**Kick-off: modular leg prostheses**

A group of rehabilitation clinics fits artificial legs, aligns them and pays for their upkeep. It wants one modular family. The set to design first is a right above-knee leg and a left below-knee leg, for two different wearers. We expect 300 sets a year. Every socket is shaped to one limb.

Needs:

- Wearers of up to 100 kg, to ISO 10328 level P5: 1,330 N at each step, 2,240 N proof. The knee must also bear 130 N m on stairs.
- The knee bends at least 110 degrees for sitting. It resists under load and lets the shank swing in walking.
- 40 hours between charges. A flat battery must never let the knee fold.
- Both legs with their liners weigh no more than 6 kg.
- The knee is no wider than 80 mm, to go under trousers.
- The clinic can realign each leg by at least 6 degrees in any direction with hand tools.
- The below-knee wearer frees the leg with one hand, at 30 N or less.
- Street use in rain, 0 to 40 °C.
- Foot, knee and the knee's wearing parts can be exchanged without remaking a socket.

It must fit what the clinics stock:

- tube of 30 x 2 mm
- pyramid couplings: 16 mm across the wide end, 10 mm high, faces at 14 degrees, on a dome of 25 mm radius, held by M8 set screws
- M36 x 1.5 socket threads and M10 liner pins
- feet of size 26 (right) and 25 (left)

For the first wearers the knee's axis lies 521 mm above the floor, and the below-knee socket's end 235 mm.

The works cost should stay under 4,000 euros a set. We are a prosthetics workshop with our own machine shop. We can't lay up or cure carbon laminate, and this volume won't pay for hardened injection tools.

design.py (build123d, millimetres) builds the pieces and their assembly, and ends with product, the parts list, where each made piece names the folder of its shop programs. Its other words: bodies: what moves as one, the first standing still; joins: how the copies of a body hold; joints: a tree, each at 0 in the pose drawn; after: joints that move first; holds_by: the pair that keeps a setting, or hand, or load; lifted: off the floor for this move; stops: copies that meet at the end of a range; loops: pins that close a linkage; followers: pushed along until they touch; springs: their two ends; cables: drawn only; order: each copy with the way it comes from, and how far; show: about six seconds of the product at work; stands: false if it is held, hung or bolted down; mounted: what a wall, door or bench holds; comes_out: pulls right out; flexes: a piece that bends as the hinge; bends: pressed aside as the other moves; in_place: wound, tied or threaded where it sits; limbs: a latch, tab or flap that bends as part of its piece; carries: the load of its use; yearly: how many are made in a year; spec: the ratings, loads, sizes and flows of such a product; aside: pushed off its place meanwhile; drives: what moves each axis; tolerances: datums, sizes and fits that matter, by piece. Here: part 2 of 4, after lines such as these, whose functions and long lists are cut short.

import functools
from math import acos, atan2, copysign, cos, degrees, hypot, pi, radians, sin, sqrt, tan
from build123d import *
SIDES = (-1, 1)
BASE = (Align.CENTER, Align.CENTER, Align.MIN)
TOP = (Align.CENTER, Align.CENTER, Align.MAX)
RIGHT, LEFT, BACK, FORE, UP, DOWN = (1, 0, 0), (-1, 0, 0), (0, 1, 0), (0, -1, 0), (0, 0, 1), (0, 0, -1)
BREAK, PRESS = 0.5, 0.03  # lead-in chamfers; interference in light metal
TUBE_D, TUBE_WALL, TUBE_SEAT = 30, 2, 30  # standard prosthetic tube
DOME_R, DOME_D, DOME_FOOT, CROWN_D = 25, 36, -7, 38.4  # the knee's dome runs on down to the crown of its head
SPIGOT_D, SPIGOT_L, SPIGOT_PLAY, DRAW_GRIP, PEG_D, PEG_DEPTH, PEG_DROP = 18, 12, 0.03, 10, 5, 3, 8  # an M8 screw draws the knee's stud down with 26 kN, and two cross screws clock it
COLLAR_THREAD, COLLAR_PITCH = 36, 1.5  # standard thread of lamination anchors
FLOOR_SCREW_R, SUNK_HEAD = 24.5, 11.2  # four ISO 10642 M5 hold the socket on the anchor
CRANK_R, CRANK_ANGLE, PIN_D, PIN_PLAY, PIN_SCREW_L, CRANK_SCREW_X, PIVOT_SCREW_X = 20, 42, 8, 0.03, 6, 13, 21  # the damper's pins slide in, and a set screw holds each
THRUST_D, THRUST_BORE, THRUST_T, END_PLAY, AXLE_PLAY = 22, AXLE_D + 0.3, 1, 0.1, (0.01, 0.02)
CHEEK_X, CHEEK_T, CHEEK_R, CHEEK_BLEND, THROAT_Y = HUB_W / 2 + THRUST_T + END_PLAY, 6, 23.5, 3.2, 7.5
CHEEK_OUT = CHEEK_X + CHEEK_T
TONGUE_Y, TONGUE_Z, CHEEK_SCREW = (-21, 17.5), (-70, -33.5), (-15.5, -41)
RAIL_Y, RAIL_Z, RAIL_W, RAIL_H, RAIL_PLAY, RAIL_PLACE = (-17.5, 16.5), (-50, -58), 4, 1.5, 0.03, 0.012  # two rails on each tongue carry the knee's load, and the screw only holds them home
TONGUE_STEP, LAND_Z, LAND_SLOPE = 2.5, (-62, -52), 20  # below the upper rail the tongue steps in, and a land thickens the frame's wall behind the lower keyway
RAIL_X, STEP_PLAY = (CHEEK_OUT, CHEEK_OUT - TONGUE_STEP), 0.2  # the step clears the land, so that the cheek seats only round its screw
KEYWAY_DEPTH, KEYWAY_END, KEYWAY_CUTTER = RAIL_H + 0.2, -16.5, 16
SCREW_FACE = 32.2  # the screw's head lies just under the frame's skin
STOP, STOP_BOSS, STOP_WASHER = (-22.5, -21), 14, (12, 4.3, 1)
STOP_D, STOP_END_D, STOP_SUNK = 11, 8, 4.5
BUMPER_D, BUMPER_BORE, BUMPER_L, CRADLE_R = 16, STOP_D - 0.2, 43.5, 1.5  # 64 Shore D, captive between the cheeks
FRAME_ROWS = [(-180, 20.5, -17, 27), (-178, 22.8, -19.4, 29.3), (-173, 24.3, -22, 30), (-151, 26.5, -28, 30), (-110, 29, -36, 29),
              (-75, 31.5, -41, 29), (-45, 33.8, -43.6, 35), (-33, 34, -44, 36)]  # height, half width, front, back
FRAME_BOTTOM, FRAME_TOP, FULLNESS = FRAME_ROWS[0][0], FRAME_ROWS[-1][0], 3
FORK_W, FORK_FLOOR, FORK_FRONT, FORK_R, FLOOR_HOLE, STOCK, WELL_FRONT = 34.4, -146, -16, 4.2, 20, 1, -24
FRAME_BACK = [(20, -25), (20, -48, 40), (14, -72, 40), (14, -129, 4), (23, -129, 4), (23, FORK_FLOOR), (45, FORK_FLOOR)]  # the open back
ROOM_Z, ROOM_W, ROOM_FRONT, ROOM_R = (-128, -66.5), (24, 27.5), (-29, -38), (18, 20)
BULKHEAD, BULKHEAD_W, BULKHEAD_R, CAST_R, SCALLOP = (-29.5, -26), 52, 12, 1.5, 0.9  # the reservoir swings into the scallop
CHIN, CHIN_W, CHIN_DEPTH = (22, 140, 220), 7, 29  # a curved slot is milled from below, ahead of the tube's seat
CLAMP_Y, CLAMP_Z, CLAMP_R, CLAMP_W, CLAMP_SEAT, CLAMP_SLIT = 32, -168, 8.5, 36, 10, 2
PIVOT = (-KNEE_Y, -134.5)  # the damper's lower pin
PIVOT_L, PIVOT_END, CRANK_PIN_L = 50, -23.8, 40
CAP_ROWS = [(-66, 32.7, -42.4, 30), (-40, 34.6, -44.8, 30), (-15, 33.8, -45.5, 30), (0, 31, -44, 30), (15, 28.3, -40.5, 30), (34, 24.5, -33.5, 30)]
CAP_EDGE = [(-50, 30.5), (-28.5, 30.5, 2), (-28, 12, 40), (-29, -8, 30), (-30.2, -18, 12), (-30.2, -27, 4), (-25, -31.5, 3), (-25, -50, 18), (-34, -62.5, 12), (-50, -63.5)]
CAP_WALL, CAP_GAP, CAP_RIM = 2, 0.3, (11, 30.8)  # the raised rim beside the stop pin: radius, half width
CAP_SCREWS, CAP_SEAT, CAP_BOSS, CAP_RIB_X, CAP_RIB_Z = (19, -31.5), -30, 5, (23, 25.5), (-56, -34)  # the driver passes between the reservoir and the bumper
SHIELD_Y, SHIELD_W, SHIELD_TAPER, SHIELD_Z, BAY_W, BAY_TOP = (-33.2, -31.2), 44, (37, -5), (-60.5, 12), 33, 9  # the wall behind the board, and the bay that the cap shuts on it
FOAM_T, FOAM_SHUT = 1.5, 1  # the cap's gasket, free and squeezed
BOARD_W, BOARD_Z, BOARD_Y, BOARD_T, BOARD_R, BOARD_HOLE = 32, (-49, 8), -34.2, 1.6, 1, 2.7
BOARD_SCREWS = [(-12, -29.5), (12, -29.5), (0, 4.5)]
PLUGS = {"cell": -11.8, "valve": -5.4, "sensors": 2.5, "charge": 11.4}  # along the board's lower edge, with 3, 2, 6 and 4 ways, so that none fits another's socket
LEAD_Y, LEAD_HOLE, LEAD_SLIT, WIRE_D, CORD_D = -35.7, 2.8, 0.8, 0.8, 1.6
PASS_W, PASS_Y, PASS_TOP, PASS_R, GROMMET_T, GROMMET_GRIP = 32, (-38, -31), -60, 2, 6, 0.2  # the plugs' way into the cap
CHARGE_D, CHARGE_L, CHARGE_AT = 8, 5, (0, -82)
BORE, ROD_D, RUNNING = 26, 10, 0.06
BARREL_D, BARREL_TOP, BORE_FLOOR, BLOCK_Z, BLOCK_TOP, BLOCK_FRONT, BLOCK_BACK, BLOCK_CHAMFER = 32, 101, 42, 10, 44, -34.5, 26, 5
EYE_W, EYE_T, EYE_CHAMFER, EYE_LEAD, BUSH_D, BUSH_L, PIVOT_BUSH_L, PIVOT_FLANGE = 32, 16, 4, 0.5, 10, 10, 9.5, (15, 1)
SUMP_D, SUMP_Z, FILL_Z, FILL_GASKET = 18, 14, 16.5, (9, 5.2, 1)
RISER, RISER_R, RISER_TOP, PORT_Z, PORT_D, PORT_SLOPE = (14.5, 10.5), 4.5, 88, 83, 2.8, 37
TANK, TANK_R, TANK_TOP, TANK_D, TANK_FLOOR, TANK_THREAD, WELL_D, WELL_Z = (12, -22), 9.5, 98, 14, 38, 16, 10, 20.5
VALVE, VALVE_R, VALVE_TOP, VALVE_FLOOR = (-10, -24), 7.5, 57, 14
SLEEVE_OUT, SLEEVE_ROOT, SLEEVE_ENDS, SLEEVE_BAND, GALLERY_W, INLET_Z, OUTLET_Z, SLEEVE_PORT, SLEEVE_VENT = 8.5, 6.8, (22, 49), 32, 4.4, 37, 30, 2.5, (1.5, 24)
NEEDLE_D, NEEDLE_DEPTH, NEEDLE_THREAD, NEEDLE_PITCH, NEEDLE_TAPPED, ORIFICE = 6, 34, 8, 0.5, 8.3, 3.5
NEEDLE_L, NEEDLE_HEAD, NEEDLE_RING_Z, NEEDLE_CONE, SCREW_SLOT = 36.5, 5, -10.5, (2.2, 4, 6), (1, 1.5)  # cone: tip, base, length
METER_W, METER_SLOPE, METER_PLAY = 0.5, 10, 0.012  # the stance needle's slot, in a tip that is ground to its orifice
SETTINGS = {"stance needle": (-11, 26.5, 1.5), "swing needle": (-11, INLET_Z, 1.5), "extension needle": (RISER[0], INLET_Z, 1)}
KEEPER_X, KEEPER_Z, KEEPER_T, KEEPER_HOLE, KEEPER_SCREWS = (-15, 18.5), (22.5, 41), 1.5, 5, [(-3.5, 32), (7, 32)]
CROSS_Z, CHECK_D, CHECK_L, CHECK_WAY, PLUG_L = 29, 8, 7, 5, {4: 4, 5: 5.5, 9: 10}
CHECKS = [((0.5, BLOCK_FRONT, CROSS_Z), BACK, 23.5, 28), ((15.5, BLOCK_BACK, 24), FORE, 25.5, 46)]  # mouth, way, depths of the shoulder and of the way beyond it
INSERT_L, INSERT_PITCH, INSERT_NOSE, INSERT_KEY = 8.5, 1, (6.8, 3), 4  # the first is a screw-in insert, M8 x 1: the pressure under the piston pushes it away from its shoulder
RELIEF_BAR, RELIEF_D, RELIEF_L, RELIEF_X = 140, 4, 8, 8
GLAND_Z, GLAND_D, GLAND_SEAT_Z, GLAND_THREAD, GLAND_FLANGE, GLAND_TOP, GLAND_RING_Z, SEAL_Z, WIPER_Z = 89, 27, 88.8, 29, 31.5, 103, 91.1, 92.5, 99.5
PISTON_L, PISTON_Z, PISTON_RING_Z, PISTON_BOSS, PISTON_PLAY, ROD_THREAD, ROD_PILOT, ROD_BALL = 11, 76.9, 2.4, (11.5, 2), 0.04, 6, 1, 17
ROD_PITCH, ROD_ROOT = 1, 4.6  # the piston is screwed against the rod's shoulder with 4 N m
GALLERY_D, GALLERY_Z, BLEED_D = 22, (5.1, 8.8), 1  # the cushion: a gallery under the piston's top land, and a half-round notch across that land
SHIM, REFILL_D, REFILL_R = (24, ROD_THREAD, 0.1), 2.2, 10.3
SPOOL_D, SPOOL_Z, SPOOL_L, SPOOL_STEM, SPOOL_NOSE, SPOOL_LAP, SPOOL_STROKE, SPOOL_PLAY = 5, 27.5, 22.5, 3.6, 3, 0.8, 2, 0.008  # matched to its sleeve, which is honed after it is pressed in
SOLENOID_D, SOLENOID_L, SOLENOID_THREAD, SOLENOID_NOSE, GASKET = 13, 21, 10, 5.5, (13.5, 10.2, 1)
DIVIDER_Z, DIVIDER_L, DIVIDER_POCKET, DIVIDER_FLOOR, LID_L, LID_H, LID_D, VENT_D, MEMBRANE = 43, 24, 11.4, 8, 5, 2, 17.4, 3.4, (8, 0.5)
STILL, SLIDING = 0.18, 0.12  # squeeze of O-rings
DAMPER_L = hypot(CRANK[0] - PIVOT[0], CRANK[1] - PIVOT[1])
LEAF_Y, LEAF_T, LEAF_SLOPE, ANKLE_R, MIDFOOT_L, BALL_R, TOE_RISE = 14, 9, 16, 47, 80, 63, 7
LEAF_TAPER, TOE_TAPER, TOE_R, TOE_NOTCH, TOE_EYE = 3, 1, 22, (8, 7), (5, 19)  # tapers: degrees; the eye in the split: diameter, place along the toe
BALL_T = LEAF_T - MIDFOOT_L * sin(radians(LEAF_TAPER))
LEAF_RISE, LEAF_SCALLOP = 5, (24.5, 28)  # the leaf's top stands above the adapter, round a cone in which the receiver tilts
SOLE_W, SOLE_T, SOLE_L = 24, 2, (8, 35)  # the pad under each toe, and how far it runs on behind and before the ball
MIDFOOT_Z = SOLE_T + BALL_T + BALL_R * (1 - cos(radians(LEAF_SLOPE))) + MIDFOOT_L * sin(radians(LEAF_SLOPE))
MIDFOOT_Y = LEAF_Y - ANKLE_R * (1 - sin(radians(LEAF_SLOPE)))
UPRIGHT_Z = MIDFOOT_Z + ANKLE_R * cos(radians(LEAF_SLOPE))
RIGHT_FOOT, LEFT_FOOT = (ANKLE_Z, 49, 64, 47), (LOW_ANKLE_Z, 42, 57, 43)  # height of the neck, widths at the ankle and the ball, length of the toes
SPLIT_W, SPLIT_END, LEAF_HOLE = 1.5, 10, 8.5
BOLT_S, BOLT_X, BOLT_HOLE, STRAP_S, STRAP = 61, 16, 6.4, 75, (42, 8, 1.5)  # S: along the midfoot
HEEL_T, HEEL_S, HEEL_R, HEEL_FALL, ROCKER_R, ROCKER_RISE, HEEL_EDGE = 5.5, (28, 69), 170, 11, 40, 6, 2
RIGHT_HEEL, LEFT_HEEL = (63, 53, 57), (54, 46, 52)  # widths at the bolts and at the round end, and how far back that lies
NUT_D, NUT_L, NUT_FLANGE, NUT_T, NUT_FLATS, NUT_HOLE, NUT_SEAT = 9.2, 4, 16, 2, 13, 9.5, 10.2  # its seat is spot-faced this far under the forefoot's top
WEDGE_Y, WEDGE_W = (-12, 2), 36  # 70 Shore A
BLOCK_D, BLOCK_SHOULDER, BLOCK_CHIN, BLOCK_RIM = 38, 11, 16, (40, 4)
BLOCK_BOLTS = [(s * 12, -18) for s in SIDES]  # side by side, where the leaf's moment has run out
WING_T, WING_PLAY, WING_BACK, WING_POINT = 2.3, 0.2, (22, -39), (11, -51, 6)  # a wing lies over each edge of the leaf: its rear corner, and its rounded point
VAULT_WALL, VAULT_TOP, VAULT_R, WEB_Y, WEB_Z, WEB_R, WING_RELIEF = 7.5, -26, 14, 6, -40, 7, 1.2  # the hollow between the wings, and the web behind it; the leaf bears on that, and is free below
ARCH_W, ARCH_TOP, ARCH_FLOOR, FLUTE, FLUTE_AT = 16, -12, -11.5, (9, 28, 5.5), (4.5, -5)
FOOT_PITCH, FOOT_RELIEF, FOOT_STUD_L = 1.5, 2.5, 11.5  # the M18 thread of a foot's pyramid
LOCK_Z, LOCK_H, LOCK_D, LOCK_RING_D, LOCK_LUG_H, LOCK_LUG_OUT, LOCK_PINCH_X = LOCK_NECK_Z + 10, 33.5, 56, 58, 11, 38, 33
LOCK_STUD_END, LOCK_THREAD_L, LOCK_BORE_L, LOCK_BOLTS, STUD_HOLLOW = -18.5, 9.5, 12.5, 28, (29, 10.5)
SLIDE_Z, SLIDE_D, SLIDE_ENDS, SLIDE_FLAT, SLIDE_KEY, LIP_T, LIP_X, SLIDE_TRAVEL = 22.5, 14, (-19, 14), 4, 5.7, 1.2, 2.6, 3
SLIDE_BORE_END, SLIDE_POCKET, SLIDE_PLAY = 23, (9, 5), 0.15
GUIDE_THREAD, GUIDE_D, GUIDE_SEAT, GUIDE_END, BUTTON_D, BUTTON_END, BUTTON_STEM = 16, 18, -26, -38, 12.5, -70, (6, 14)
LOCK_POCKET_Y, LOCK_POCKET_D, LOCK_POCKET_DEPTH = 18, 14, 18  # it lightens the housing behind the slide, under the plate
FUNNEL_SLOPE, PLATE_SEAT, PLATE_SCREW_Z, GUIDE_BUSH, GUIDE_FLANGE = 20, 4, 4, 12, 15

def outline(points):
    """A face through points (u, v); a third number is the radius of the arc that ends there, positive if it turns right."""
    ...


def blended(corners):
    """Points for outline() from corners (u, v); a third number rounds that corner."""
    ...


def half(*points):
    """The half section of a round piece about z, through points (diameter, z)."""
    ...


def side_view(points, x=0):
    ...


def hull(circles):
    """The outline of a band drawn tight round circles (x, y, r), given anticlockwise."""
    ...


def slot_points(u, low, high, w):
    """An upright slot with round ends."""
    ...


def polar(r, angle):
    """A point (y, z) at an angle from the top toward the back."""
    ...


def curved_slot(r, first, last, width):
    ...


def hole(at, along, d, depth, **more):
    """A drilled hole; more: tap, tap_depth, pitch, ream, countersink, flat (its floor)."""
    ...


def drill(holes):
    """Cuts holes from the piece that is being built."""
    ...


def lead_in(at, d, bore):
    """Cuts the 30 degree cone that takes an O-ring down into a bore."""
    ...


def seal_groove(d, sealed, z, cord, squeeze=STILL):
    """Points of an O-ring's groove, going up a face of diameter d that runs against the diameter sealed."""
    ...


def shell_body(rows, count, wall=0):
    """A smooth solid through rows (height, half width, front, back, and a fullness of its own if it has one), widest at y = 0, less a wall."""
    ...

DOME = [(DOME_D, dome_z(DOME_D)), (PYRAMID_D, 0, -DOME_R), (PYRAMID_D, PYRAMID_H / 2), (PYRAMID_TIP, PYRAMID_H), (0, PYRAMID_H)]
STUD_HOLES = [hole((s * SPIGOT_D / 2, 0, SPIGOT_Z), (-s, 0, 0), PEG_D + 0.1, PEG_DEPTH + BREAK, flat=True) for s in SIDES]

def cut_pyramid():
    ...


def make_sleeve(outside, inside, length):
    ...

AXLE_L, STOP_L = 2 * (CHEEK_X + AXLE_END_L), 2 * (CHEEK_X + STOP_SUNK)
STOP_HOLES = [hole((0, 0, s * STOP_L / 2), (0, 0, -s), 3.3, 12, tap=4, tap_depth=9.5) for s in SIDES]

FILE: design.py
def stop_pin_section():
    shoulder = CHEEK_X - 0.1
    upper = [(STOP_D, shoulder - BREAK), (STOP_D - 2 * BREAK, shoulder), (STOP_END_D, shoulder), (STOP_END_D, STOP_L / 2 - BREAK), (STOP_END_D - 2 * BREAK, STOP_L / 2), (0, STOP_L / 2)]
    return half(*((d, -z) for d, z in reversed(upper)), *upper)


def make_stop_pin():
    with BuildPart() as pin:
        revolve(stop_pin_section(), Axis.Z)
        drill(STOP_HOLES)
    return pin.part


def make_bumper():
    return make_sleeve(BUMPER_D, BUMPER_BORE, BUMPER_L)


def make_thrust_washer():
    return make_sleeve(THRUST_D, THRUST_BORE, THRUST_T)


def room_w(z):
    """Half the width inside the frame."""
    return ROOM_W[0] + (min(z, ROOM_Z[1]) - ROOM_Z[0]) * (ROOM_W[1] - ROOM_W[0]) / (ROOM_Z[1] - ROOM_Z[0])


def room_section(z, front, r):
    w = room_w(z)
    return Plane.XY.offset(z) * outline(blended([(-w, 60), (-w, front, r), (w, front, r), (w, 60)]))


def cap_zone(gap=0):
    """All that lies ahead of the cap's edge."""
    return Solid.extrude(side_view([(y + gap, z - gap, *r) for y, z, *r in blended(CAP_EDGE)], -50), (100, 0, 0))


def channel_face(w, floor, r, front):
    return Plane.XZ.offset(-front) * outline(blended([(-w / 2, floor + 48), (-w / 2, floor, r), (w / 2, floor, r), (w / 2, floor + 48)]))


def channel(*sizes):
    """A way that is open to the top and the back, with round corners at its floor."""
    return Solid.extrude(channel_face(*sizes), (0, 80, 0))


TUBE_TOP = FRAME_BOTTOM + TUBE_SEAT


def pass_corners(w, back):
    return [(w, PASS_Y[0], PASS_R), (w, back), (-w, back), (-w, PASS_Y[0], PASS_R)]


def land(s):
    """Thickens a side wall round the lower keyway, and runs out into it on a slope at each end."""
    face, (low, high), run = RAIL_X[1] - STOCK, LAND_Z, (TONGUE_STEP + STOCK) / tan(radians(LAND_SLOPE))
    corners = [(face, high), (face, low), (CHEEK_OUT, low - run), (CHEEK_OUT, high + run)]
    return Solid.extrude(Plane.XZ.offset(50) * outline([(s * x, z) for x, z in corners]), (0, 120, 0))


def frame_rooms():
    """The hollows that are open to the back."""
    lands = [land(s) for s in SIDES]
    upper = room_section(ROOM_Z[1], BULKHEAD[1], BULKHEAD_R)
    lower = Solid.make_loft([room_section(z, front, r).outer_wire() for z, front, r in zip(ROOM_Z, ROOM_FRONT, ROOM_R)])
    return [lower.fillet(CAST_R, [e for e in lower.edges().group_by(Axis.Z)[0] if e.center().Y < 50]) - lands, Solid.extrude(upper, (0, 0, -ROOM_Z[1])) - lands,
            Solid.make_cylinder(TANK_R + SCALLOP, -ROOM_Z[1], Plane((TANK[0], BULKHEAD[1] + TANK_R, ROOM_Z[1]))),
            channel(FORK_W - 2 * STOCK, FORK_FLOOR + STOCK, FORK_R, WELL_FRONT),
            Solid.extrude(outline(blended(pass_corners(PASS_W / 2, 0))).moved(Pos(0, 0, PASS_TOP)), (0, 0, -GROMMET_T - 3))]


def tube_core(length=TUBE_SEAT):
    core = Solid.make_cylinder(TUBE_D / 2 - STOCK, length, Plane((0, PIVOT[0], TUBE_TOP - STOCK), z_dir=DOWN))
    return core.fillet(CAST_R, core.edges().sort_by(Axis.Z)[-1:])


def chin_pocket():
    return outline(curved_slot(*CHIN, CHIN_W)).moved(Pos(0, PIVOT[0], FRAME_BOTTOM))


def shield_corners(foot):
    w, (narrow, z) = SHIELD_W / 2, SHIELD_TAPER
    return [(w, foot), (w, z), (narrow / 2, SHIELD_Z[1], 2), (-narrow / 2, SHIELD_Z[1], 2), (-w, z), (-w, foot)]


def bay_rim(foot=SHIELD_Z[0], top=BAY_TOP):
    """The shield's outline less a bay, which is open below to drain; its y is the knee's z."""
    w = BAY_W / 2
    return outline(blended([*shield_corners(foot), (-w, foot), (-w, top, 1.5), (w, top, 1.5), (w, foot)]))


@functools.cache
def frame_casting():
    """The frame as it is cast, with stock in the fork and in the tube's seat."""
    with BuildPart() as frame:
        add(shell_body(FRAME_ROWS, 40))
        with BuildPart() as lug:
            with BuildSketch(Plane.YZ):
                SlotCenterPoint(((PIVOT[0] + CLAMP_Y) / 2, CLAMP_Z), (CLAMP_Y, CLAMP_Z), 2 * CLAMP_R)
            extrude(amount=CLAMP_W / 2, both=True)
            fillet([e for e in lug.edges() if abs(e.center().X) > CLAMP_W / 4], 3)
        extrude(side_view([*blended(FRAME_BACK), (FRAME_BACK[-1][0], FRAME_BACK[0][1])]), 50, both=True, mode=Mode.SUBTRACT)
        with BuildPart(mode=Mode.SUBTRACT):  # the cap's recess, which leaves the bulkhead standing
            add(cap_zone(CAP_GAP))
            with Locations((0, BULKHEAD[0], 0)):
                Box(BULKHEAD_W, 20, 200, align=(Align.CENTER, Align.MIN, Align.CENTER), mode=Mode.SUBTRACT)
        shield = Plane.XZ.offset(-SHIELD_Y[0]) * bay_rim(SHIELD_Z[0] - 3, FRAME_TOP - 3.5)
        with BuildPart():  # the shield stands on the bulkhead, ahead of the rotor
            extrude(shield, BULKHEAD[0] - SHIELD_Y[0], dir=BACK)
            with BuildSketch(Plane.XZ.offset(-BULKHEAD[0])):
                with Locations(*BOARD_SCREWS):
                    Circle(3)
            extrude(amount=BULKHEAD[0] - BOARD_Y)
            with Locations((0, SHIELD_Y[1], FRAME_TOP)):
                Box(2 * SHIELD_W, 20, 100, align=(Align.CENTER, Align.MIN, Align.MIN), mode=Mode.SUBTRACT)
            with BuildSketch(Plane.XZ.offset(-BULKHEAD[0])):
                with Locations(*((s * CAP_SCREWS[0], CAP_SCREWS[1]) for s in SIDES)):
                    Circle(CAP_BOSS / 2)
            extrude(amount=BULKHEAD[0] - SHIELD_Y[1])
        for hollow in (*frame_rooms(), tube_core()):
            add(hollow, mode=Mode.SUBTRACT)
    return frame.part


FORK, SEAT_R = (FORK_W, FORK_FLOOR, FORK_R, FORK_FRONT), 5.2
TONGUE_SEATS = [(2 * x, foot - SEAT_R, SEAT_R, TONGUE_Y[0]) for x, foot in zip(RAIL_X, (RAIL_Z[0] + RAIL_W / 2 - BREAK, TONGUE_Z[0] - BREAK))]
TUBE_BORES = [hole((0, PIVOT[0], FRAME_BOTTOM), UP, TUBE_D + 0.05, TUBE_SEAT, flat=True, countersink=TUBE_D + 1), hole((0, PIVOT[0], TUBE_TOP), UP, FLOOR_HOLE, 6, flat=True)]
CLAMP_HOLES = [hole((CLAMP_W / 2 + 3, CLAMP_Y, CLAMP_Z), LEFT, 10.5, CLAMP_W / 2 + 3 - CLAMP_SEAT, flat=True), hole((CLAMP_SEAT, CLAMP_Y, CLAMP_Z), LEFT, 6.6, CLAMP_SEAT, flat=True),
               hole((0, CLAMP_Y, CLAMP_Z), LEFT, 5, CLAMP_W / 2 + 5, tap=6, tap_depth=CLAMP_W / 2 + 2)]
CAP_SEATS = [hole((s * CAP_SCREWS[0], -12, CAP_SCREWS[1]), FORE, 6.5, -12 - CAP_SEAT, flat=True) for s in SIDES]
PIVOT_SCREW = hole((PIVOT_SCREW_X, FRAME_BACK[4][0], PIVOT[1]), FORE, 3.3, FRAME_BACK[4][0] - PIVOT[0], tap=4, tap_depth=FRAME_BACK[4][0] - PIVOT[0] - 2)
FRAME_HOLES = [hole((28, *PIVOT), LEFT, PIN_D - 0.2, 28 - PIVOT_END - 0.4, ream=PIN_D + PIN_PLAY, countersink=PIN_D + 4), PIVOT_SCREW,
               *(hole((s * (SCREW_FACE + 2), *CHEEK_SCREW), (-s, 0, 0), 5.5, 8, countersink=SUNK_HEAD + 4) for s in SIDES),
               *(hole((x, BOARD_Y, z), BACK, 2.05, 6, tap=2.5, tap_depth=4.2) for x, z in BOARD_SCREWS),
               *(hole((s * CAP_SCREWS[0], SHIELD_Y[0], CAP_SCREWS[1]), BACK, 2.4, 5) for s in SIDES),
               hole((32, *CHARGE_AT), LEFT, CHARGE_D + 0.1, 7)]
KEYWAYS = [(x + KEYWAY_DEPTH - KEYWAY_CUTTER / 2, z) for x, z in zip(RAIL_X, RAIL_Z)]


def make_frame():
    with BuildPart() as frame:
        add(frame_casting())
        for sizes in (FORK, *TONGUE_SEATS):
            add(channel(*sizes), mode=Mode.SUBTRACT)
        keyway = outline(slot_points(0, KEYWAY_END - KEYWAY_CUTTER / 2, CLAMP_Y + KEYWAY_CUTTER, KEYWAY_CUTTER))
        extrude([Pos(s * x, 0, z) * keyway for s in SIDES for x, z in KEYWAYS], RAIL_W / 2, both=True, mode=Mode.SUBTRACT)
        extrude(chin_pocket(), CHIN_DEPTH, dir=UP, mode=Mode.SUBTRACT)
        with Locations((0, PIVOT[0], FRAME_BOTTOM)):
            Box(CLAMP_SLIT, 40, FORK_FLOOR - FRAME_BOTTOM + 1, align=(Align.CENTER, Align.MIN, Align.MIN), mode=Mode.SUBTRACT)
        drill([*TUBE_BORES, *CLAMP_HOLES, *CAP_SEATS, *FRAME_HOLES])
    return frame.part


def grommet_outline():
    """Each plug's leads are pushed through a slit into their eye."""
    r, s = LEAD_HOLE / 2, LEAD_SLIT / 2
    y = LEAD_Y - sqrt(r * r - s * s)
    eyes = [p for x in PLUGS.values() for p in ((x - s, PASS_Y[0]), (x - s, y), (x, LEAD_Y + r, r), (x + s, y, r), (x + s, PASS_Y[0]))]
    return outline([*blended(pass_corners(PASS_W / 2 + GROMMET_GRIP, PASS_Y[1])), *eyes])


def make_grommet():
    with BuildPart() as grommet:
        extrude(grommet_outline(), GROMMET_T)
    return grommet.part


def make_cap():
    """The red cover of the board. Two screws draw it from inside until its ribs stand on the bulkhead and its inner wall squeezes the gasket."""
    rows = [(CAP_ROWS[0][0] - 1, *CAP_ROWS[0][1:]), *CAP_ROWS[1:-1], (CAP_ROWS[-1][0] + 1, *CAP_ROWS[-1][1:])]
    lip = SHIELD_Y[0] - FOAM_SHUT
    with BuildPart() as cap:
        add(shell_body(CAP_ROWS, 14))
        with BuildSketch(Plane.YZ):
            with Locations(STOP):
                Circle(CAP_RIM[0])
        extrude(amount=CAP_RIM[1], both=True)
        with BuildPart(mode=Mode.SUBTRACT):
            add(shell_body(rows, 14, CAP_WALL))
            extrude(Plane.XZ.offset(-lip) * bay_rim(), 20, dir=FORE, mode=Mode.SUBTRACT)
            with BuildSketch(Plane.XZ.offset(-BULKHEAD[0])):
                with Locations(*((s * sum(CAP_RIB_X) / 2, sum(CAP_RIB_Z) / 2) for s in SIDES)):
                    Rectangle(CAP_RIB_X[1] - CAP_RIB_X[0], CAP_RIB_Z[1] - CAP_RIB_Z[0])
            extrude(amount=20, mode=Mode.SUBTRACT)
        add(cap_zone(), mode=Mode.INTERSECT)
        drill([hole((s * CAP_SCREWS[0], lip, CAP_SCREWS[1]), FORE, 1.7, 6, flat=True) for s in SIDES])
    return cap.part


FOAM_HOLES = [(s * CAP_SCREWS[0], CAP_SCREWS[1], 2.4) for s in SIDES]


def make_cap_gasket():
    with BuildPart() as gasket:
        extrude(bay_rim(), FOAM_T)
        for x, y, d in FOAM_HOLES:
            with Locations((x, y, FOAM_T)):
                Hole(d / 2)
    return gasket.part


def make_board():
    """Controller, charger, valve driver, two bridge amplifiers, angle sensor, inertial sensor and buzzer; its y is the knee's z."""
    with BuildPart() as board:
        with BuildSketch():
            with Locations((0, sum(BOARD_Z) / 2)):
                RectangleRounded(BOARD_W, BOARD_Z[1] - BOARD_Z[0], BOARD_R)
            with Locations(*BOARD_SCREWS):
                Circle(BOARD_HOLE / 2, mode=Mode.SUBTRACT)
        extrude(amount=BOARD_T)
    return board.part


# ---------------------------------------------------------------- damper
# Bending: under the piston > stance needle, or swing needle and open spool > reservoir > check valve > riser > over the piston.
# Straightening: over the piston > riser > extension needle > reservoir > check valve > under the piston.
# In the last 12 degrees the piston's top land covers the riser's port, and the oil has only the land's notch: the shank slows from 300 to about 90 deg/s before it meets the bumper.
# When the knee bends again, oil from the port and the gallery lifts the shim and fills the room over the piston.
# A fall or a deep squat opens the relief valve in the piston, which keeps the rod's force under 7.5 kN.
# It is evacuated and filled through the fill screw's hole, at 20 C with the rod out, while an M3 gauge rod, screwed into the divider through the lid's vent, holds the divider up at its depth.
# The divider then has 5 mm below it for cold and weeping, and 8.5 mm beyond full flexion for oil at up to 70 C; its skirt meets the lid before its spring is solid.
def divider_rise(flexion):
    """The divider takes up the oil that the rod displaces."""
    y, z = polar(CRANK_R, CRANK_ANGLE + flexion)
    return (DAMPER_L - hypot(y - PIVOT[0], z - PIVOT[1])) * ROD_D**2 / TANK_D**2


def cylinder_steps():
    """The cylinder's outline at each height: barrel, reservoir, riser, spool housing and needle block."""
    barrel, riser, tank, valve = (0, 0, BARREL_D / 2), (*RISER, RISER_R), (*TANK, TANK_R), (*VALVE, VALVE_R)
    left, right = VALVE[0] - VALVE_R, TANK[0] + TANK_R + 1
    block = outline(blended([(left, BLOCK_FRONT, VALVE_R), (right, BLOCK_FRONT, TANK_R), (right, BLOCK_BACK, 2), (left, BLOCK_BACK, 2)]))
    return [(TANK_TOP, hull([barrel, tank])), (RISER_TOP, hull([barrel, tank, riser])), (VALVE_TOP, hull([valve, tank, riser, barrel])), (BLOCK_TOP, block)]


def eye_plan():
    w, t = EYE_W / 2, EYE_T / 2
    right = [(w - EYE_LEAD, -t), (w, EYE_LEAD - t), (w, t - EYE_LEAD), (w - EYE_LEAD, t)]
    return outline([*right, *((-x, -y) for x, y in right)])


def plug_holes(at, along, size, depth):
    """An oil way, and in its mouth the seat of an expander plug."""
    return [hole(at, along, {4: 3.3, 5: 4.2, 9: CHECK_WAY}[size], depth), hole(at, along, size, PLUG_L[size] + 0.2, flat=size < CHECK_D)]


def insert_holes(at, along, shoulder):
    """The seat of the screw-in check valve, whose nose seals on the flat floor."""
    clear = shoulder - INSERT_L
    return [hole(at, along, CHECK_D + 0.2, clear),
            hole(Vector(at) + Vector(along) * clear, along, CHECK_D - INSERT_PITCH, INSERT_L, tap=CHECK_D, pitch=INSERT_PITCH, tap_depth=INSERT_L - 1.5 * INSERT_PITCH, flat=True)]


PORT_WAY = Vector(*RISER, -hypot(*RISER) * tan(radians(PORT_SLOPE))).normalized()
PLUGGED = [((*RISER, RISER_TOP), DOWN, 4, 40), ((*RISER, BLOCK_Z), UP, 4, 41), ((TANK[0] + TANK_R + 1, TANK[1], CROSS_Z), LEFT, 5, 31),
           *((at, way, 9, depth) for at, way, _, depth in CHECKS)]  # mouth, way, plug, depth
CHECK_SHOULDERS = [Vector(at) + Vector(way) * shoulder for at, way, shoulder, _ in CHECKS]
PLUG_NAMES = {4: "Small plug", 5: "Large plug", 9: "Check plug"}
THREAD_BORE = 7  # under the gland and the lid
BARREL_HOLES = [hole((0, 0, BARREL_TOP), DOWN, GLAND_THREAD - 1, THREAD_BORE, tap=GLAND_THREAD, pitch=1, tap_depth=5.5, flat=True), hole((0, 0, BARREL_TOP), DOWN, GLAND_D, BARREL_TOP - GLAND_SEAT_Z, flat=True),
                hole((0, 0, BARREL_TOP), DOWN, BORE, BARREL_TOP - BORE_FLOOR, flat=True), hole((0, 0, BORE_FLOOR), DOWN, SUMP_D, BORE_FLOOR - SUMP_Z, flat=True),
                hole((*TANK, TANK_TOP), DOWN, TANK_THREAD - 1, THREAD_BORE, tap=TANK_THREAD, pitch=1, tap_depth=LID_L + BREAK, flat=True), hole((*TANK, TANK_TOP), DOWN, TANK_D, TANK_TOP - TANK_FLOOR, flat=True),
                hole((*TANK, TANK_FLOOR), DOWN, WELL_D, TANK_FLOOR - WELL_Z, flat=True)]

LEAD_INS = [((0, 0, BARREL_TOP - THREAD_BORE), GLAND_D + 0.9, GLAND_D), ((0, 0, GLAND_SEAT_Z), BORE + 0.9, BORE), ((*TANK, TANK_TOP - THREAD_BORE), TANK_D + 0.9, TANK_D)]
VALVE_HOLES = [hole((*VALVE, VALVE_TOP), DOWN, SLEEVE_OUT - 0.2, VALVE_TOP - SLEEVE_ENDS[0] - 0.3 * (SLEEVE_OUT - 0.2 - SLEEVE_ROOT), ream=SLEEVE_OUT),  # the sleeve stands on the drill's cone
               hole((*VALVE, VALVE_TOP), DOWN, SPOOL_D, VALVE_TOP - VALVE_FLOOR),
               hole((*VALVE, VALVE_TOP), DOWN, SOLENOID_THREAD - 1, SOLENOID_NOSE + 2, tap=SOLENOID_THREAD, pitch=1, tap_depth=SOLENOID_NOSE + BREAK)]
OIL_HOLES = [*(hole((s * EYE_W / 2, 0, 0), (-s, 0, 0), BUSH_D - 0.2, EYE_W + 4, ream=BUSH_D, countersink=BUSH_D + 0.8) for s in SIDES),
             *(h for p in PLUGGED for h in plug_holes(*p)),
             *insert_holes(*CHECKS[0][:3]), *(hole(at, way, CHECK_D - 0.2, shoulder, ream=CHECK_D) for at, way, shoulder, _ in CHECKS[1:]),
             hole(Vector(*RISER).normalized() * (BORE / 2 - 1) + Vector(0, 0, PORT_Z + tan(radians(PORT_SLOPE))), PORT_WAY, PORT_D, 7.5),
             hole((0, BLOCK_BACK, FILL_Z), FORE, 4.2, BLOCK_BACK - SUMP_D / 2 + 1, tap=5, tap_depth=9),
             *(h for x, z, _ in SETTINGS.values() for at in [(x, BLOCK_BACK, z)]
               for h in (hole(at, FORE, NEEDLE_THREAD - NEEDLE_PITCH, NEEDLE_TAPPED + 0.8, tap=NEEDLE_THREAD, pitch=NEEDLE_PITCH, tap_depth=NEEDLE_TAPPED),
                         hole(at, FORE, NEEDLE_D - 0.2, NEEDLE_DEPTH, ream=NEEDLE_D), hole((x, BLOCK_BACK - NEEDLE_DEPTH, z), FORE, ORIFICE - 0.2, BLOCK_BACK - NEEDLE_DEPTH - VALVE[1] - 1.5, ream=ORIFICE))),
             *(hole((x, BLOCK_BACK, z), FORE, 2.5, 7, tap=3, tap_depth=5.5) for x, z in KEEPER_SCREWS)]


def make_cylinder():
    r, steps = EYE_T / 2, cylinder_steps()
    with BuildPart() as cylinder:
        extrude(side_view([(-r, BLOCK_Z), (-r, EYE_CHAMFER - r), (EYE_CHAMFER - r, -r), (r - EYE_CHAMFER, -r), (r, EYE_CHAMFER - r), (r, BLOCK_Z)]), EYE_W / 2, both=True)
        extrude(eye_plan(), BLOCK_Z, both=True, mode=Mode.INTERSECT)
        for (top, step), (foot, _) in reversed(list(zip(steps, [*steps[1:], (BLOCK_Z, None)]))):
            extrude(step.moved(Pos(0, 0, foot)), top - foot)
        with Locations((0, 0, TANK_TOP)):
            Cylinder(BARREL_D / 2, BARREL_TOP - TANK_TOP, align=BASE)
        extrude(side_view([(BLOCK_FRONT, BLOCK_Z), (BLOCK_FRONT + BLOCK_CHAMFER, BLOCK_Z), (BLOCK_FRONT, BLOCK_Z + BLOCK_CHAMFER)]), EYE_W, both=True, mode=Mode.SUBTRACT)  # the sensors' lead passes here
        drill([*BARREL_HOLES, *VALVE_HOLES, *OIL_HOLES])
        for cone in LEAD_INS:
            lead_in(*cone)
    return cylinder.part


GLAND_HOLES = [hole((s * 10.5, 0, GLAND_TOP), DOWN, 3, 3) for s in SIDES]  # for a pin spanner


def gland_section():
    d, bore, root = GLAND_D - RUNNING, ROD_D + RUNNING, GLAND_THREAD - 1.6
    return half((bore, GLAND_Z), (d - 0.4, GLAND_Z), (d, GLAND_Z + 0.2), *seal_groove(d, GLAND_D, GLAND_RING_Z, 1.5), (d, BARREL_TOP - 6.2), (GLAND_THREAD, BARREL_TOP - 5.2),
                (GLAND_THREAD, BARREL_TOP - 1.5), (root, BARREL_TOP - 1.5), (root, BARREL_TOP), (GLAND_FLANGE, BARREL_TOP), (GLAND_FLANGE, GLAND_TOP - 1.2), (GLAND_FLANGE - 2.4, GLAND_TOP),
                (bore + 2 * BREAK, GLAND_TOP), (bore, GLAND_TOP - BREAK), *reversed([*seal_groove(bore, ROD_D, SEAL_Z, 2, SLIDING), *seal_groove(bore, ROD_D, WIPER_Z, 1.5, SLIDING)]))


def make_gland():
    with BuildPart() as gland:
        revolve(gland_section(), Axis.Z)
        drill(GLAND_HOLES)
    return gland.part


RELIEF_SUNK = 0.8  # clear of the spring's end
PISTON_HOLES = [hole((RELIEF_X, 0, 0), UP, RELIEF_D - 0.2, RELIEF_SUNK + RELIEF_L, ream=RELIEF_D), hole((RELIEF_X, 0, 0), UP, 2.5, PISTON_L + 1)]
REFILL_HOLES = [hole((*polar(REFILL_R, turn), PISTON_L), DOWN, REFILL_D, 5) for turn in range(45, 360, 90)]
BLEED_X = (PISTON_PLAY - BORE) / 2
PILOT_SEAT = (ROD_THREAD + 0.1, ROD_PILOT + 0.2)


def piston_section(stock=0):
    d, edge, (boss, h), (low, high), (seat, depth) = BORE - PISTON_PLAY + 2 * stock, BORE - 0.5, PISTON_BOSS, GALLERY_Z, PILOT_SEAT
    _, start, end, _ = seal_groove(BORE - PISTON_PLAY, BORE, PISTON_RING_Z, 2, SLIDING)
    return half((ROD_THREAD, -h), (boss - 2 * BREAK, -h), (boss, BREAK - h), (boss, 0), (edge, 0), (d, 0.2 + stock), (d, start[1]), start, end, (d, end[1]), (d, low), (GALLERY_D, low),
                (GALLERY_D, high), (d, high), (d, PISTON_L), (seat, PISTON_L), (seat, PISTON_L - depth), (ROD_THREAD, PISTON_L - depth))


def make_piston():
    """Its seal stays under the riser's port."""
    with BuildPart() as piston:
        revolve(piston_section(), Axis.Z)
        drill([*PISTON_HOLES, *REFILL_HOLES])
        with Locations((BLEED_X, 0, GALLERY_Z[1])):
            Cylinder(BLEED_D / 2, PISTON_L, align=BASE, mode=Mode.SUBTRACT)
    return piston.part


PISTON_TOP = PISTON_Z + PISTON_L
ROD_SHOULDER, ROD_NECK = PISTON_TOP + SHIM[2] - DAMPER_L, -sqrt(ROD_BALL**2 - ROD_D**2) / 2
ROD_RELIEF = ROD_SHOULDER - ROD_PILOT
ROD_END = ROD_SHOULDER - PISTON_L - PISTON_BOSS[1] + BREAK
ROD_HOLES = [hole((BUSH_L / 2, 0, 0), LEFT, BUSH_D - 0.2, BUSH_L + 4, ream=BUSH_D, countersink=BUSH_D + 0.8)]


def rod_section(stock=0):
    r, root, d = ROD_BALL / 2, ROD_ROOT, ROD_D + 2 * stock
    return half((0, ROD_END), (root, ROD_END), (ROD_THREAD, ROD_END + (ROD_THREAD - root) / 2), (ROD_THREAD, ROD_RELIEF - 2), (root, ROD_RELIEF - 2), (root, ROD_RELIEF), (ROD_THREAD, ROD_RELIEF), (ROD_THREAD, ROD_SHOULDER),
                (ROD_D - 2 * BREAK, ROD_SHOULDER), (d, ROD_SHOULDER + 1.4), (d, -sqrt(r * r - d * d / 4)), (ROD_BALL, 0, -r), (6, sqrt(r * r - 9), -r), (0, sqrt(r * r - 9)))


def make_rod():
    """Piston rod with its eye, from the eye's centre."""
    with BuildPart() as rod:
        revolve(rod_section(), Axis.Z)
        Box(BUSH_L, 2 * ROD_BALL, 2 * DAMPER_L, mode=Mode.INTERSECT)
        drill(ROD_HOLES)
    return rod.part


NEEDLE_SEAT = BLOCK_BACK - NEEDLE_DEPTH - 0.3 * (NEEDLE_D - 0.2 - ORIFICE)  # where the drill's cone meets the orifice
NEEDLE_REACH = NEEDLE_CONE[2] * (ORIFICE - NEEDLE_CONE[0]) / (NEEDLE_CONE[1] - NEEDLE_CONE[0])  # how far a shut needle stands in the orifice
NEEDLE_SHUT = NEEDLE_SEAT + NEEDLE_L - NEEDLE_REACH  # a shut needle's head
NEEDLE_TRAVEL = BLOCK_BACK - NEEDLE_SHUT  # five turns from the seat to the keeper
CONE_TIP = [(NEEDLE_CONE[0], 0), NEEDLE_CONE[1:]]
METER = Location(((ORIFICE - METER_PLAY) / 2, 0, NEEDLE_REACH - NEEDLE_L), (0, METER_SLOPE, 0))  # the slot's floor runs out at the seat


def meter_tip(stock=0):
    d = ORIFICE - METER_PLAY + 2 * stock
    return [(ORIFICE - 0.6, 0), (d, 0.3 + stock), *((dia, NEEDLE_REACH + (dia - ORIFICE) / 2) for dia in (d, NEEDLE_CONE[1]))]


def needle_section(tip):
    """From the tip that shuts the orifice up to the slotted head."""
    d, root = NEEDLE_D - RUNNING, NEEDLE_THREAD - 1
    return half((0, -NEEDLE_L), *((dia, z - NEEDLE_L) for dia, z in tip), (NEEDLE_CONE[1], NEEDLE_RING_Z - 2.2), (d, NEEDLE_RING_Z - 1.2), *seal_groove(d, NEEDLE_D, NEEDLE_RING_Z, 1), (d, -NEEDLE_HEAD),
                (root, -NEEDLE_HEAD), (NEEDLE_THREAD, 0.5 - NEEDLE_HEAD), (NEEDLE_THREAD, -0.5), (root, 0), (0, 0))


def make_needle():
    with BuildPart() as needle:
        revolve(needle_section(CONE_TIP), Axis.Z)
        Box(2 * NEEDLE_THREAD, *SCREW_SLOT, align=TOP, mode=Mode.SUBTRACT)
    return needle.part


def make_stance_needle():
    """Its tip fills the orifice, and the oil passes by a slanted slot: each turn opens 0.044 mm2 more."""
    with BuildPart() as needle:
        revolve(needle_section(meter_tip()), Axis.Z)
        Box(2 * NEEDLE_THREAD, *SCREW_SLOT, align=TOP, mode=Mode.SUBTRACT)
        with Locations(METER):
            Box(ORIFICE, METER_W, 3 * NEEDLE_REACH, align=(Align.MIN, Align.CENTER, Align.CENTER), mode=Mode.SUBTRACT)
    return needle.part


KEEPER_HOLES = [*((x, z, KEEPER_HOLE) for x, z, _ in SETTINGS.values()), *((x, z, 3.4) for x, z in KEEPER_SCREWS)]


def keeper_outline():
    return outline(blended([(KEEPER_X[i], KEEPER_Z[k], 3) for i, k in ((0, 0), (1, 0), (1, 1), (0, 1))]))


def make_keeper():
    """It stops the needles while their seals are still in the bores; a screwdriver passes its holes. Its y is the damper's z."""
    with BuildPart() as keeper:
        extrude(keeper_outline(), KEEPER_T)
        for x, y, d in KEEPER_HOLES:
            with Locations((x, y, KEEPER_T)):
                Hole(d / 2)
    return keeper.part


SLEEVE_HOLES = [hole((u * SLEEVE_ROOT / 2, v * SLEEVE_ROOT / 2, z), (-u, -v, 0), d, SLEEVE_ROOT + 1)
                for d, z in ((SLEEVE_PORT, INLET_Z), (SLEEVE_PORT, OUTLET_Z), SLEEVE_VENT) for u, v in ((1, 0), (0, 1))]


def valve_sleeve_section(stock=0):
    d, bore, (foot, top), low, high = SLEEVE_OUT + PRESS + 2 * stock, SPOOL_D - 2 * stock, SLEEVE_ENDS, INLET_Z - GALLERY_W / 2, INLET_Z + GALLERY_W / 2
    return half((bore, foot), (SLEEVE_ROOT, foot), (SLEEVE_ROOT, SLEEVE_BAND), (SLEEVE_OUT - 0.6, SLEEVE_BAND), (d, SLEEVE_BAND + 0.3 + stock), (d, low), (SLEEVE_ROOT, low), (SLEEVE_ROOT, high),
                (d, high), (d, top), (bore, top))


def make_valve_sleeve():
    """The spool's hard bore. A gallery and four ports lead the oil in, and four more out, so that it presses the spool from no side."""
    with BuildPart() as sleeve:
        revolve(valve_sleeve_section(), Axis.Z)
        drill(SLEEVE_HOLES)
    return sleeve.part


SPOOL_WAIST = (OUTLET_Z + SLEEVE_PORT / 2 + SPOOL_LAP - SPOOL_Z, INLET_Z + SLEEVE_PORT / 2 + SPOOL_STROKE - SPOOL_Z)
SPOOL_HOLES = [hole((0, SPOOL_STEM / 2, SPOOL_L - SPOOL_NOSE / 2), FORE, 1.5, SPOOL_STEM + 1)]


def spool_section(stock=0):
    d, (low, high), top = SPOOL_D - SPOOL_PLAY + 2 * stock, SPOOL_WAIST, SPOOL_L - SPOOL_NOSE
    balancing = [p for k in (1, 2, 3) for z in [high + k * (top - high) / 4] for p in ((d, z - 0.25), (SPOOL_D - 0.6, z - 0.25), (SPOOL_D - 0.6, z + 0.25), (d, z + 0.25))]
    return half((2, 0), (d - 0.4, 0), (d, 0.2), (d, low), (SPOOL_STEM, low), (SPOOL_STEM, high), (d, high), *balancing, (d, top), (SPOOL_STEM, top), (SPOOL_STEM, SPOOL_L), (2, SPOOL_L))


def make_spool():
    """Pushed down, its waist joins the sleeve's inlet to its outlet, and the jet there pulls it toward shut.
    No working oil passes its bore, which with the nose's cross hole keeps both ends at the reservoir's pressure."""
    with BuildPart() as spool:
        revolve(spool_section(), Axis.Z)
        drill(SPOOL_HOLES)
    return spool.part


DIVIDER_HOLE = hole((0, 0, DIVIDER_FLOOR), DOWN, 2.5, 6.3, flat=True, tap=3, tap_depth=5.3)  # for the gauge rod
DIVIDER_RANGE = [TANK_FLOOR - DIVIDER_Z, TANK_TOP - LID_L - DIVIDER_L - DIVIDER_Z]


def divider_section():
    d = TANK_D - RUNNING
    return half((0, 0), (d - 2 * BREAK, 0), (d, BREAK), *seal_groove(d, TANK_D, 3, 1.5, SLIDING), (d, DIVIDER_L - BREAK), (d - 2 * BREAK, DIVIDER_L), (DIVIDER_POCKET, DIVIDER_L),
                (DIVIDER_POCKET, DIVIDER_FLOOR), (0, DIVIDER_FLOOR))


def make_divider():
    with BuildPart() as divider:
        revolve(divider_section(), Axis.Z)
        drill([DIVIDER_HOLE])
    return divider.part


LID_HOLES = [hole((s * 6.5, 0, LID_H), DOWN, 2, 1.2) for s in SIDES]  # for a pin spanner


def lid_section():
    root = TANK_THREAD - 1.4
    return half((VENT_D, 0), (DIVIDER_POCKET, 0), (DIVIDER_POCKET, -LID_L), (root, -LID_L), (TANK_THREAD, 0.7 - LID_L), (TANK_THREAD, -1.5), (root, -1.5), (root, 0), (LID_D, 0),
                (LID_D, LID_H - BREAK), (LID_D - 2 * BREAK, LID_H), (VENT_D, LID_H))


def make_lid():
    """Seats the divider's spring, and vents the room behind the divider."""
    with BuildPart() as lid:
        revolve(lid_section(), Axis.Z)
        drill(LID_HOLES)
    return lid.part


# Springs: outside, wire, active coils, free length, fitted length
EXTENSION_SPRING = (17, 1.6, 12, 88, PISTON_Z - SUMP_Z)  # 38 N with the knee straight, nearly twice the seals' drag
DIVIDER_SPRING = (11, 1.2, 12, 58, TANK_TOP - DIVIDER_Z - DIVIDER_FLOOR)  # 1.2 to 3 bar in the reservoir at 20 C
SPOOL_SPRING = (4.6, 0.35, 10, 17.5, SPOOL_Z - VALVE_FLOOR)
LOCK_SPRING = (8.4, 1, 5, 17.5, SLIDE_BORE_END - SLIDE_ENDS[1] + SLIDE_POCKET[1])  # the button moves at 15 N and frees the pin at 21 N


def coil(outer, wire, coils, free, fitted):
    return make_sleeve(outer, outer - 2 * wire, fitted)


def make_extension_spring():
    return coil(*EXTENSION_SPRING)


def make_divider_spring():
    return coil(*DIVIDER_SPRING)


def make_spool_spring():
    return coil(*SPOOL_SPRING)


def make_lock_spring():
    return coil(*LOCK_SPRING)


# ---------------------------------------------------------------- feet
def on_circle(centre, r, slope):
    """The point under a centre where the circle falls toward the toe by slope."""
    return centre[0] + r * sin(radians(slope)), centre[1] - r * cos(radians(slope))


def bent_strip(centre, r, thickness, slopes, width):
    a, b = slopes
    face = side_view([(*on_circle(centre, r, a), -r), (*on_circle(centre, r + thickness, a),), (*on_circle(centre, r + thickness, b), r + thickness), on_circle(centre, r, b)], -width / 2)
    return Solid.extrude(face, (width, 0, 0))


MIDFOOT = Plane(Location((0, MIDFOOT_Y, MIDFOOT_Z), (LEAF_SLOPE, 0, 0)))  # the top of the forefoot leaf; its y runs back
ANKLE_CENTRE = (LEAF_Y - ANKLE_R, UPRIGHT_Z)
BALL_CENTRE = tuple(MIDFOOT.from_local_coords((0, -MIDFOOT_L, BALL_R)))[1:]
TOE = Plane(Location((0, *on_circle(BALL_CENTRE, BALL_R, -TOE_RISE)), (-TOE_RISE, 0, 0)))
INSTEP_SLOPE = LEAF_SLOPE - LEAF_TAPER
INSTEP = Plane(Location((0, *on_circle(ANKLE_CENTRE, ANKLE_R + LEAF_T, INSTEP_SLOPE)), (INSTEP_SLOPE, 0, 0)))  # its underside
INSTEP_L = -INSTEP.to_local_coords(Vector(0, *BALL_CENTRE)).Y
HEEL_CENTRE = tuple(INSTEP.from_local_coords((0, -HEEL_S[0], -HEEL_R)))[1:]
ROCKER_CENTRE = on_circle(HEEL_CENTRE, -HEEL_R - ROCKER_R, -HEEL_FALL)
HEEL = Plane(Location((0, *on_circle(ROCKER_CENTRE, ROCKER_R, ROCKER_RISE)), (ROCKER_RISE, 0, 0)))
SOLE_RISE = TOE_RISE + TOE_TAPER
SOLE = Plane(Location((0, *on_circle(BALL_CENTRE, BALL_R + BALL_T, -SOLE_RISE)), (-SOLE_RISE, 0, 0)))  # the toes' underside


def under(plane, ahead, depth):
    """A point (y, z) below one of the leaves' flat stretches."""
    return tuple(plane.from_local_coords((0, -ahead, -depth)))[1:]


def mirrored_plan(corners):
    """A leaf as seen from above, from the corners of its right half."""
    return outline(blended([*corners, *((-x, *rest) for x, *rest in reversed(corners) if x)]))


def forefoot_side_view(top, beyond):
    """Down the front and along the top to the toe, and back along the tapering underside."""
    back = LEAF_Y + LEAF_T
    return side_view([(LEAF_Y, top), (LEAF_Y, UPRIGHT_Z), (*under(MIDFOOT, 0, 0), ANKLE_R), under(MIDFOOT, MIDFOOT_L, 0), (*under(TOE, 0, 0), BALL_R), under(TOE, beyond, 0),
                      under(SOLE, beyond, 0), under(SOLE, 0, 0), (*under(INSTEP, INSTEP_L, 0), -BALL_R - BALL_T), under(INSTEP, 0, 0), (back, UPRIGHT_Z, -ANKLE_R - LEAF_T), (back, top)])


def forefoot_plan(foot):
    a, b, tip, (notch, deep) = foot[1] / 2, foot[2] / 2, under(TOE, foot[3], 0)[0], TOE_NOTCH
    return mirrored_plan([(0, tip + deep), (notch / 2, tip, 3), (b, tip, TOE_R), (b, under(MIDFOOT, BOLT_S, 0)[0], 150), (a, MIDFOOT_Y / 2, 150), (a, LEAF_Y + 2 * LEAF_T)])


def bolt_holes(d, start=0):
    return [hole(MIDFOOT.from_local_coords((s * BOLT_X, -BOLT_S, -start)), -MIDFOOT.z_dir, d, LEAF_T + HEEL_T) for s in SIDES]


def forefoot(foot):
    seat = foot[0] + DOME_FOOT
    with BuildPart() as leaf:
        extrude(forefoot_side_view(seat + LEAF_RISE, foot[3] + 2), foot[2], both=True)
        extrude(forefoot_plan(foot), 2 * seat, both=True, mode=Mode.INTERSECT)
        with Locations((0, 0, seat)):
            Cone(*LEAF_SCALLOP, LEAF_RISE, align=BASE, mode=Mode.SUBTRACT)
        extrude(MIDFOOT * outline(slot_points(0, -3 * MIDFOOT_L, -SPLIT_END, SPLIT_W)), MIDFOOT_L, both=True, mode=Mode.SUBTRACT)
        drill([*(hole((x, LEAF_Y + LEAF_T, seat + z), FORE, LEAF_HOLE, LEAF_T + 2) for x, z in BLOCK_BOLTS), *bolt_holes(BOLT_HOLE),
               hole(TOE.from_local_coords((0, -TOE_EYE[1], 0)), -TOE.z_dir, TOE_EYE[0], LEAF_T)])
    return leaf.part


def make_right_forefoot():
    return forefoot(RIGHT_FOOT)


def make_left_forefoot():
    return forefoot(LEFT_FOOT)


def heel_side_view():
    """Flat under the bolts, over the arch, and round the rocker to the upturned end."""
    top, low = ([under(INSTEP, HEEL_S[1], t), under(INSTEP, HEEL_S[0], t), on_circle(ROCKER_CENTRE, ROCKER_R + t, -HEEL_FALL), under(HEEL, 0, t), under(HEEL, -ROCKER_R, t)] for t in (0, HEEL_T))
    return side_view([top[0], top[1], (*top[2], HEEL_R), (*top[3], -ROCKER_R), top[4], low[4], low[3], (*low[2], ROCKER_R + HEEL_T), (*low[1], HEEL_T - HEEL_R), low[0]])


def heel_leaf(wide, narrow, end):
    front = under(INSTEP, HEEL_S[1] - 1, HEEL_T)[0]
    with BuildPart() as leaf:
        extrude(heel_side_view(), wide, both=True)
        extrude(mirrored_plan([(wide / 2, front, 6), (narrow / 2, end, narrow / 2 - 1)]), UPRIGHT_Z, both=True, mode=Mode.INTERSECT)
        rim = [f for f in leaf.faces() if abs(f.normal_at().Z) < 0.01]
        fillet([e for f in rim for e in f.edges() if abs(e.tangent_at().Z) < 0.9], HEEL_EDGE)
        drill([*bolt_holes(NUT_HOLE), *bolt_holes(NUT_FLANGE + 1, NUT_SEAT)])
    return leaf.part


def make_right_heel():
    return heel_leaf(*RIGHT_HEEL)


def make_left_heel():
    return heel_leaf(*LEFT_HEEL)


def wedge_side_view():
    r = ANKLE_R + LEAF_T
    top = [(y, ANKLE_CENTRE[1] - sqrt(r * r - (y - ANKLE_CENTRE[0]) ** 2)) for y in WEDGE_Y]
    foot = [(y, HEEL_CENTRE[1] + sqrt(HEEL_R**2 - (y - HEEL_CENTRE[0]) ** 2)) for y in WEDGE_Y]
    return [foot[0], (*foot[1], HEEL_R), top[1], (*top[0], r)]


def make_wedge():
    with BuildPart() as wedge:
        extrude(side_view(wedge_side_view()), WEDGE_W / 2, both=True)
    return wedge.part


PAD = Plane(Location((0, *on_circle(BALL_CENTRE, BALL_R + BALL_T, INSTEP_SLOPE)), (INSTEP_SLOPE, 0, 0)))
PAD_NOSE = [(-SOLE_W / 2, 0), (-SOLE_W / 2, -SOLE_L[1], 12), (SOLE_W / 2, -SOLE_L[1], 12), (SOLE_W / 2, 0)]


def make_sole_pad():
    with BuildPart() as pad:
        with BuildSketch(PAD):
            with Locations((0, SOLE_L[0] / 2)):
                Rectangle(SOLE_W, SOLE_L[0])
        extrude(amount=-SOLE_T)
        add(bent_strip(BALL_CENTRE, BALL_R + BALL_T, SOLE_T, (INSTEP_SLOPE, -SOLE_RISE), SOLE_W))
        extrude(SOLE * outline(blended(PAD_NOSE)), -SOLE_T)
    return pad.part


def make_toe_strap():
    with BuildPart() as strap:
        with BuildSketch():
            RectangleRounded(*STRAP[:2], 1)
        extrude(amount=STRAP[2])
    return strap.part


def heel_nut_section():
    return half((6, -NUT_T), (NUT_FLANGE - 2 * BREAK, -NUT_T), (NUT_FLANGE, BREAK - NUT_T), (NUT_FLANGE, 0), (NUT_D, 0), (NUT_D, NUT_L - BREAK), (NUT_D - 2 * BREAK, NUT_L), (6, NUT_L))


def make_heel_nut():
    # A flanged sleeve that sits in the heel leaf
    with BuildPart() as nut:
        revolve(heel_nut_section(), Axis.Z)
        Box(NUT_FLATS, 2 * NUT_FLANGE, 4 * NUT_L, mode=Mode.INTERSECT)
    return nut.part


BLOCK_SEAT = hole((0, 0, 0), DOWN, SPIGOT_D - FOOT_PITCH, FOOT_STUD_L + 3.5, flat=True, tap=SPIGOT_D, pitch=FOOT_PITCH, tap_depth=FOOT_STUD_L + 1.2)
PEG_Y = SPIGOT_D / 2 - PEG_DEPTH - 0.2
BLOCK_HOLES = [*(hole((x, LEAF_Y, z), FORE, 6.8, 14, tap=8, tap_depth=12) for x, z in BLOCK_BOLTS), hole((0, LEAF_Y, -PEG_DROP), FORE, PEG_D - 0.2, 8, ream=PEG_D + PIN_PLAY, countersink=PEG_D + 0.8)]


def foot_stud_section():
    root, end, relief = SPIGOT_D - 2.4, DOME_FOOT - FOOT_STUD_L, DOME_FOOT - FOOT_RELIEF
    return half((0, end), (root, end), (SPIGOT_D, end + 1.2), (SPIGOT_D, relief), (root, relief), (root, DOME_FOOT), (DOME_D, DOME_FOOT), *DOME)


def make_foot_stud():
    """The pyramid of each foot. Its faces are milled while it is tight in a gauge, so that they stand square in the adapter, where a peg keeps them."""
    with BuildPart() as stud:
        revolve(foot_stud_section(), Axis.Z)
        cut_pyramid()
        drill(STUD_HOLES[1:])
    return stud.part


def wing_x(foot):
    return foot[1] / 2 + WING_PLAY + WING_T


def block_plan(foot, d=BLOCK_D):
    """A round nose that runs out into the two wings."""
    r, w, back = d / 2, wing_x(foot), WING_BACK[0]
    touch = atan2(BLOCK_SHOULDER, w) - acos(r / hypot(w, BLOCK_SHOULDER))
    x, y = r * cos(touch), r * sin(touch)
    return outline([(x, y, -r), *blended([(x, y), (w, BLOCK_SHOULDER, 4), (w, back), (-w, back), (-w, BLOCK_SHOULDER, 4), (-x, y)])[1:]])


def block_side_view():
    front = -BLOCK_RIM[0] / 2 - BREAK
    return side_view(blended([(WING_BACK[0], 0), (front, 0), (front, -BLOCK_CHIN), WING_POINT, (*WING_BACK, 4)]))


def vault(foot, top, r, y):
    """A round-topped way between the wings, which is open below."""
    w, low = wing_x(foot) - VAULT_WALL, WING_POINT[1] - 8
    return Plane.XZ.offset(-y) * outline(blended([(-w, low), (w, low), (w, top, r), (-w, top, r)]))


def leaf_seat(foot):
    w, low, high = wing_x(foot) - WING_T, WING_POINT[1] - 8, 8
    return Plane.XZ.offset(-LEAF_Y) * outline([(-w, low), (w, low), (w, high), (-w, high)])


def wing_relief(foot):
    w, low = wing_x(foot) - WING_T, WING_POINT[1] - 8
    return Plane.XZ.offset(WING_RELIEF - LEAF_Y) * outline(blended([(-w, low), (w, low), (w, WEB_Z + 1, 3.2), (-w, WEB_Z + 1, 3.2)]))


def arch():
    return Plane.XZ.offset(-ARCH_FLOOR) * outline(slot_points(0, WEB_Z, ARCH_TOP, ARCH_W))


def flute(foot, s):
    y, top = FLUTE_AT
    return side_view(slot_points(y, top - FLUTE[1], top, FLUTE[0]), s * wing_x(foot))


def foot_adapter(foot):
    with BuildPart() as adapter:
        extrude(block_plan(foot), WING_POINT[1])
        extrude(block_plan(foot, BLOCK_RIM[0]), -BLOCK_RIM[1])
        extrude(block_side_view(), foot[1], both=True, mode=Mode.INTERSECT)
        for seat in (leaf_seat(foot), wing_relief(foot)):
            extrude(seat, LEAF_T, dir=BACK, mode=Mode.SUBTRACT)
        for way in (arch(), vault(foot, VAULT_TOP, VAULT_R, WEB_Y), vault(foot, WEB_Z, WEB_R, WING_BACK[0])):
            extrude(way, 2 * BLOCK_D, dir=FORE, mode=Mode.SUBTRACT)
        for s in SIDES:
            extrude(flute(foot, s), FLUTE[2], dir=(-s, 0, 0), mode=Mode.SUBTRACT)
        drill([BLOCK_SEAT, *BLOCK_HOLES])
    return adapter.part


def make_right_foot_adapter():
    return foot_adapter(RIGHT_FOOT)


def make_left_foot_adapter():
    return foot_adapter(LEFT_FOOT)


# ---------------------------------------------------------------- pin lock and shin socket
LOCK_SCREWS = [(u * LOCK_BOLTS / 2, v * LOCK_BOLTS / 2) for u in SIDES for v in SIDES]
LOCK_PINCH = (LOCK_PINCH_X, LOCK_LUG_H / 2)
LOCK_UNDER = [hole((0, 0, 0), UP, COLLAR_THREAD - COLLAR_PITCH, LOCK_BORE_L, tap=COLLAR_THREAD, pitch=COLLAR_PITCH, tap_depth=LOCK_THREAD_L, flat=True)]
LOCK_ABOVE = [hole((0, 0, LOCK_H), DOWN, GUIDE_BUSH + 0.1, LOCK_H - LOCK_BORE_L + 1), *(hole((*at, LOCK_H), DOWN, 4.2, 15.5, tap=5, tap_depth=13) for at in LOCK_SCREWS),
              hole((0, LOCK_POCKET_Y, LOCK_H), DOWN, LOCK_POCKET_D, LOCK_POCKET_DEPTH, flat=True)]
LOCK_SIDE = [hole((-LOCK_D / 2, 0, SLIDE_Z), RIGHT, GUIDE_D + 0.5, GUIDE_SEAT + LOCK_D / 2, flat=True), hole((GUIDE_SEAT, 0, SLIDE_Z), RIGHT, GUIDE_THREAD - 1, 9, tap=GUIDE_THREAD, pitch=1, tap_depth=7.5, flat=True),
             hole((GUIDE_SEAT, 0, SLIDE_Z), RIGHT, SLIDE_D + SLIDE_PLAY, SLIDE_BORE_END - GUIDE_SEAT, flat=True)]
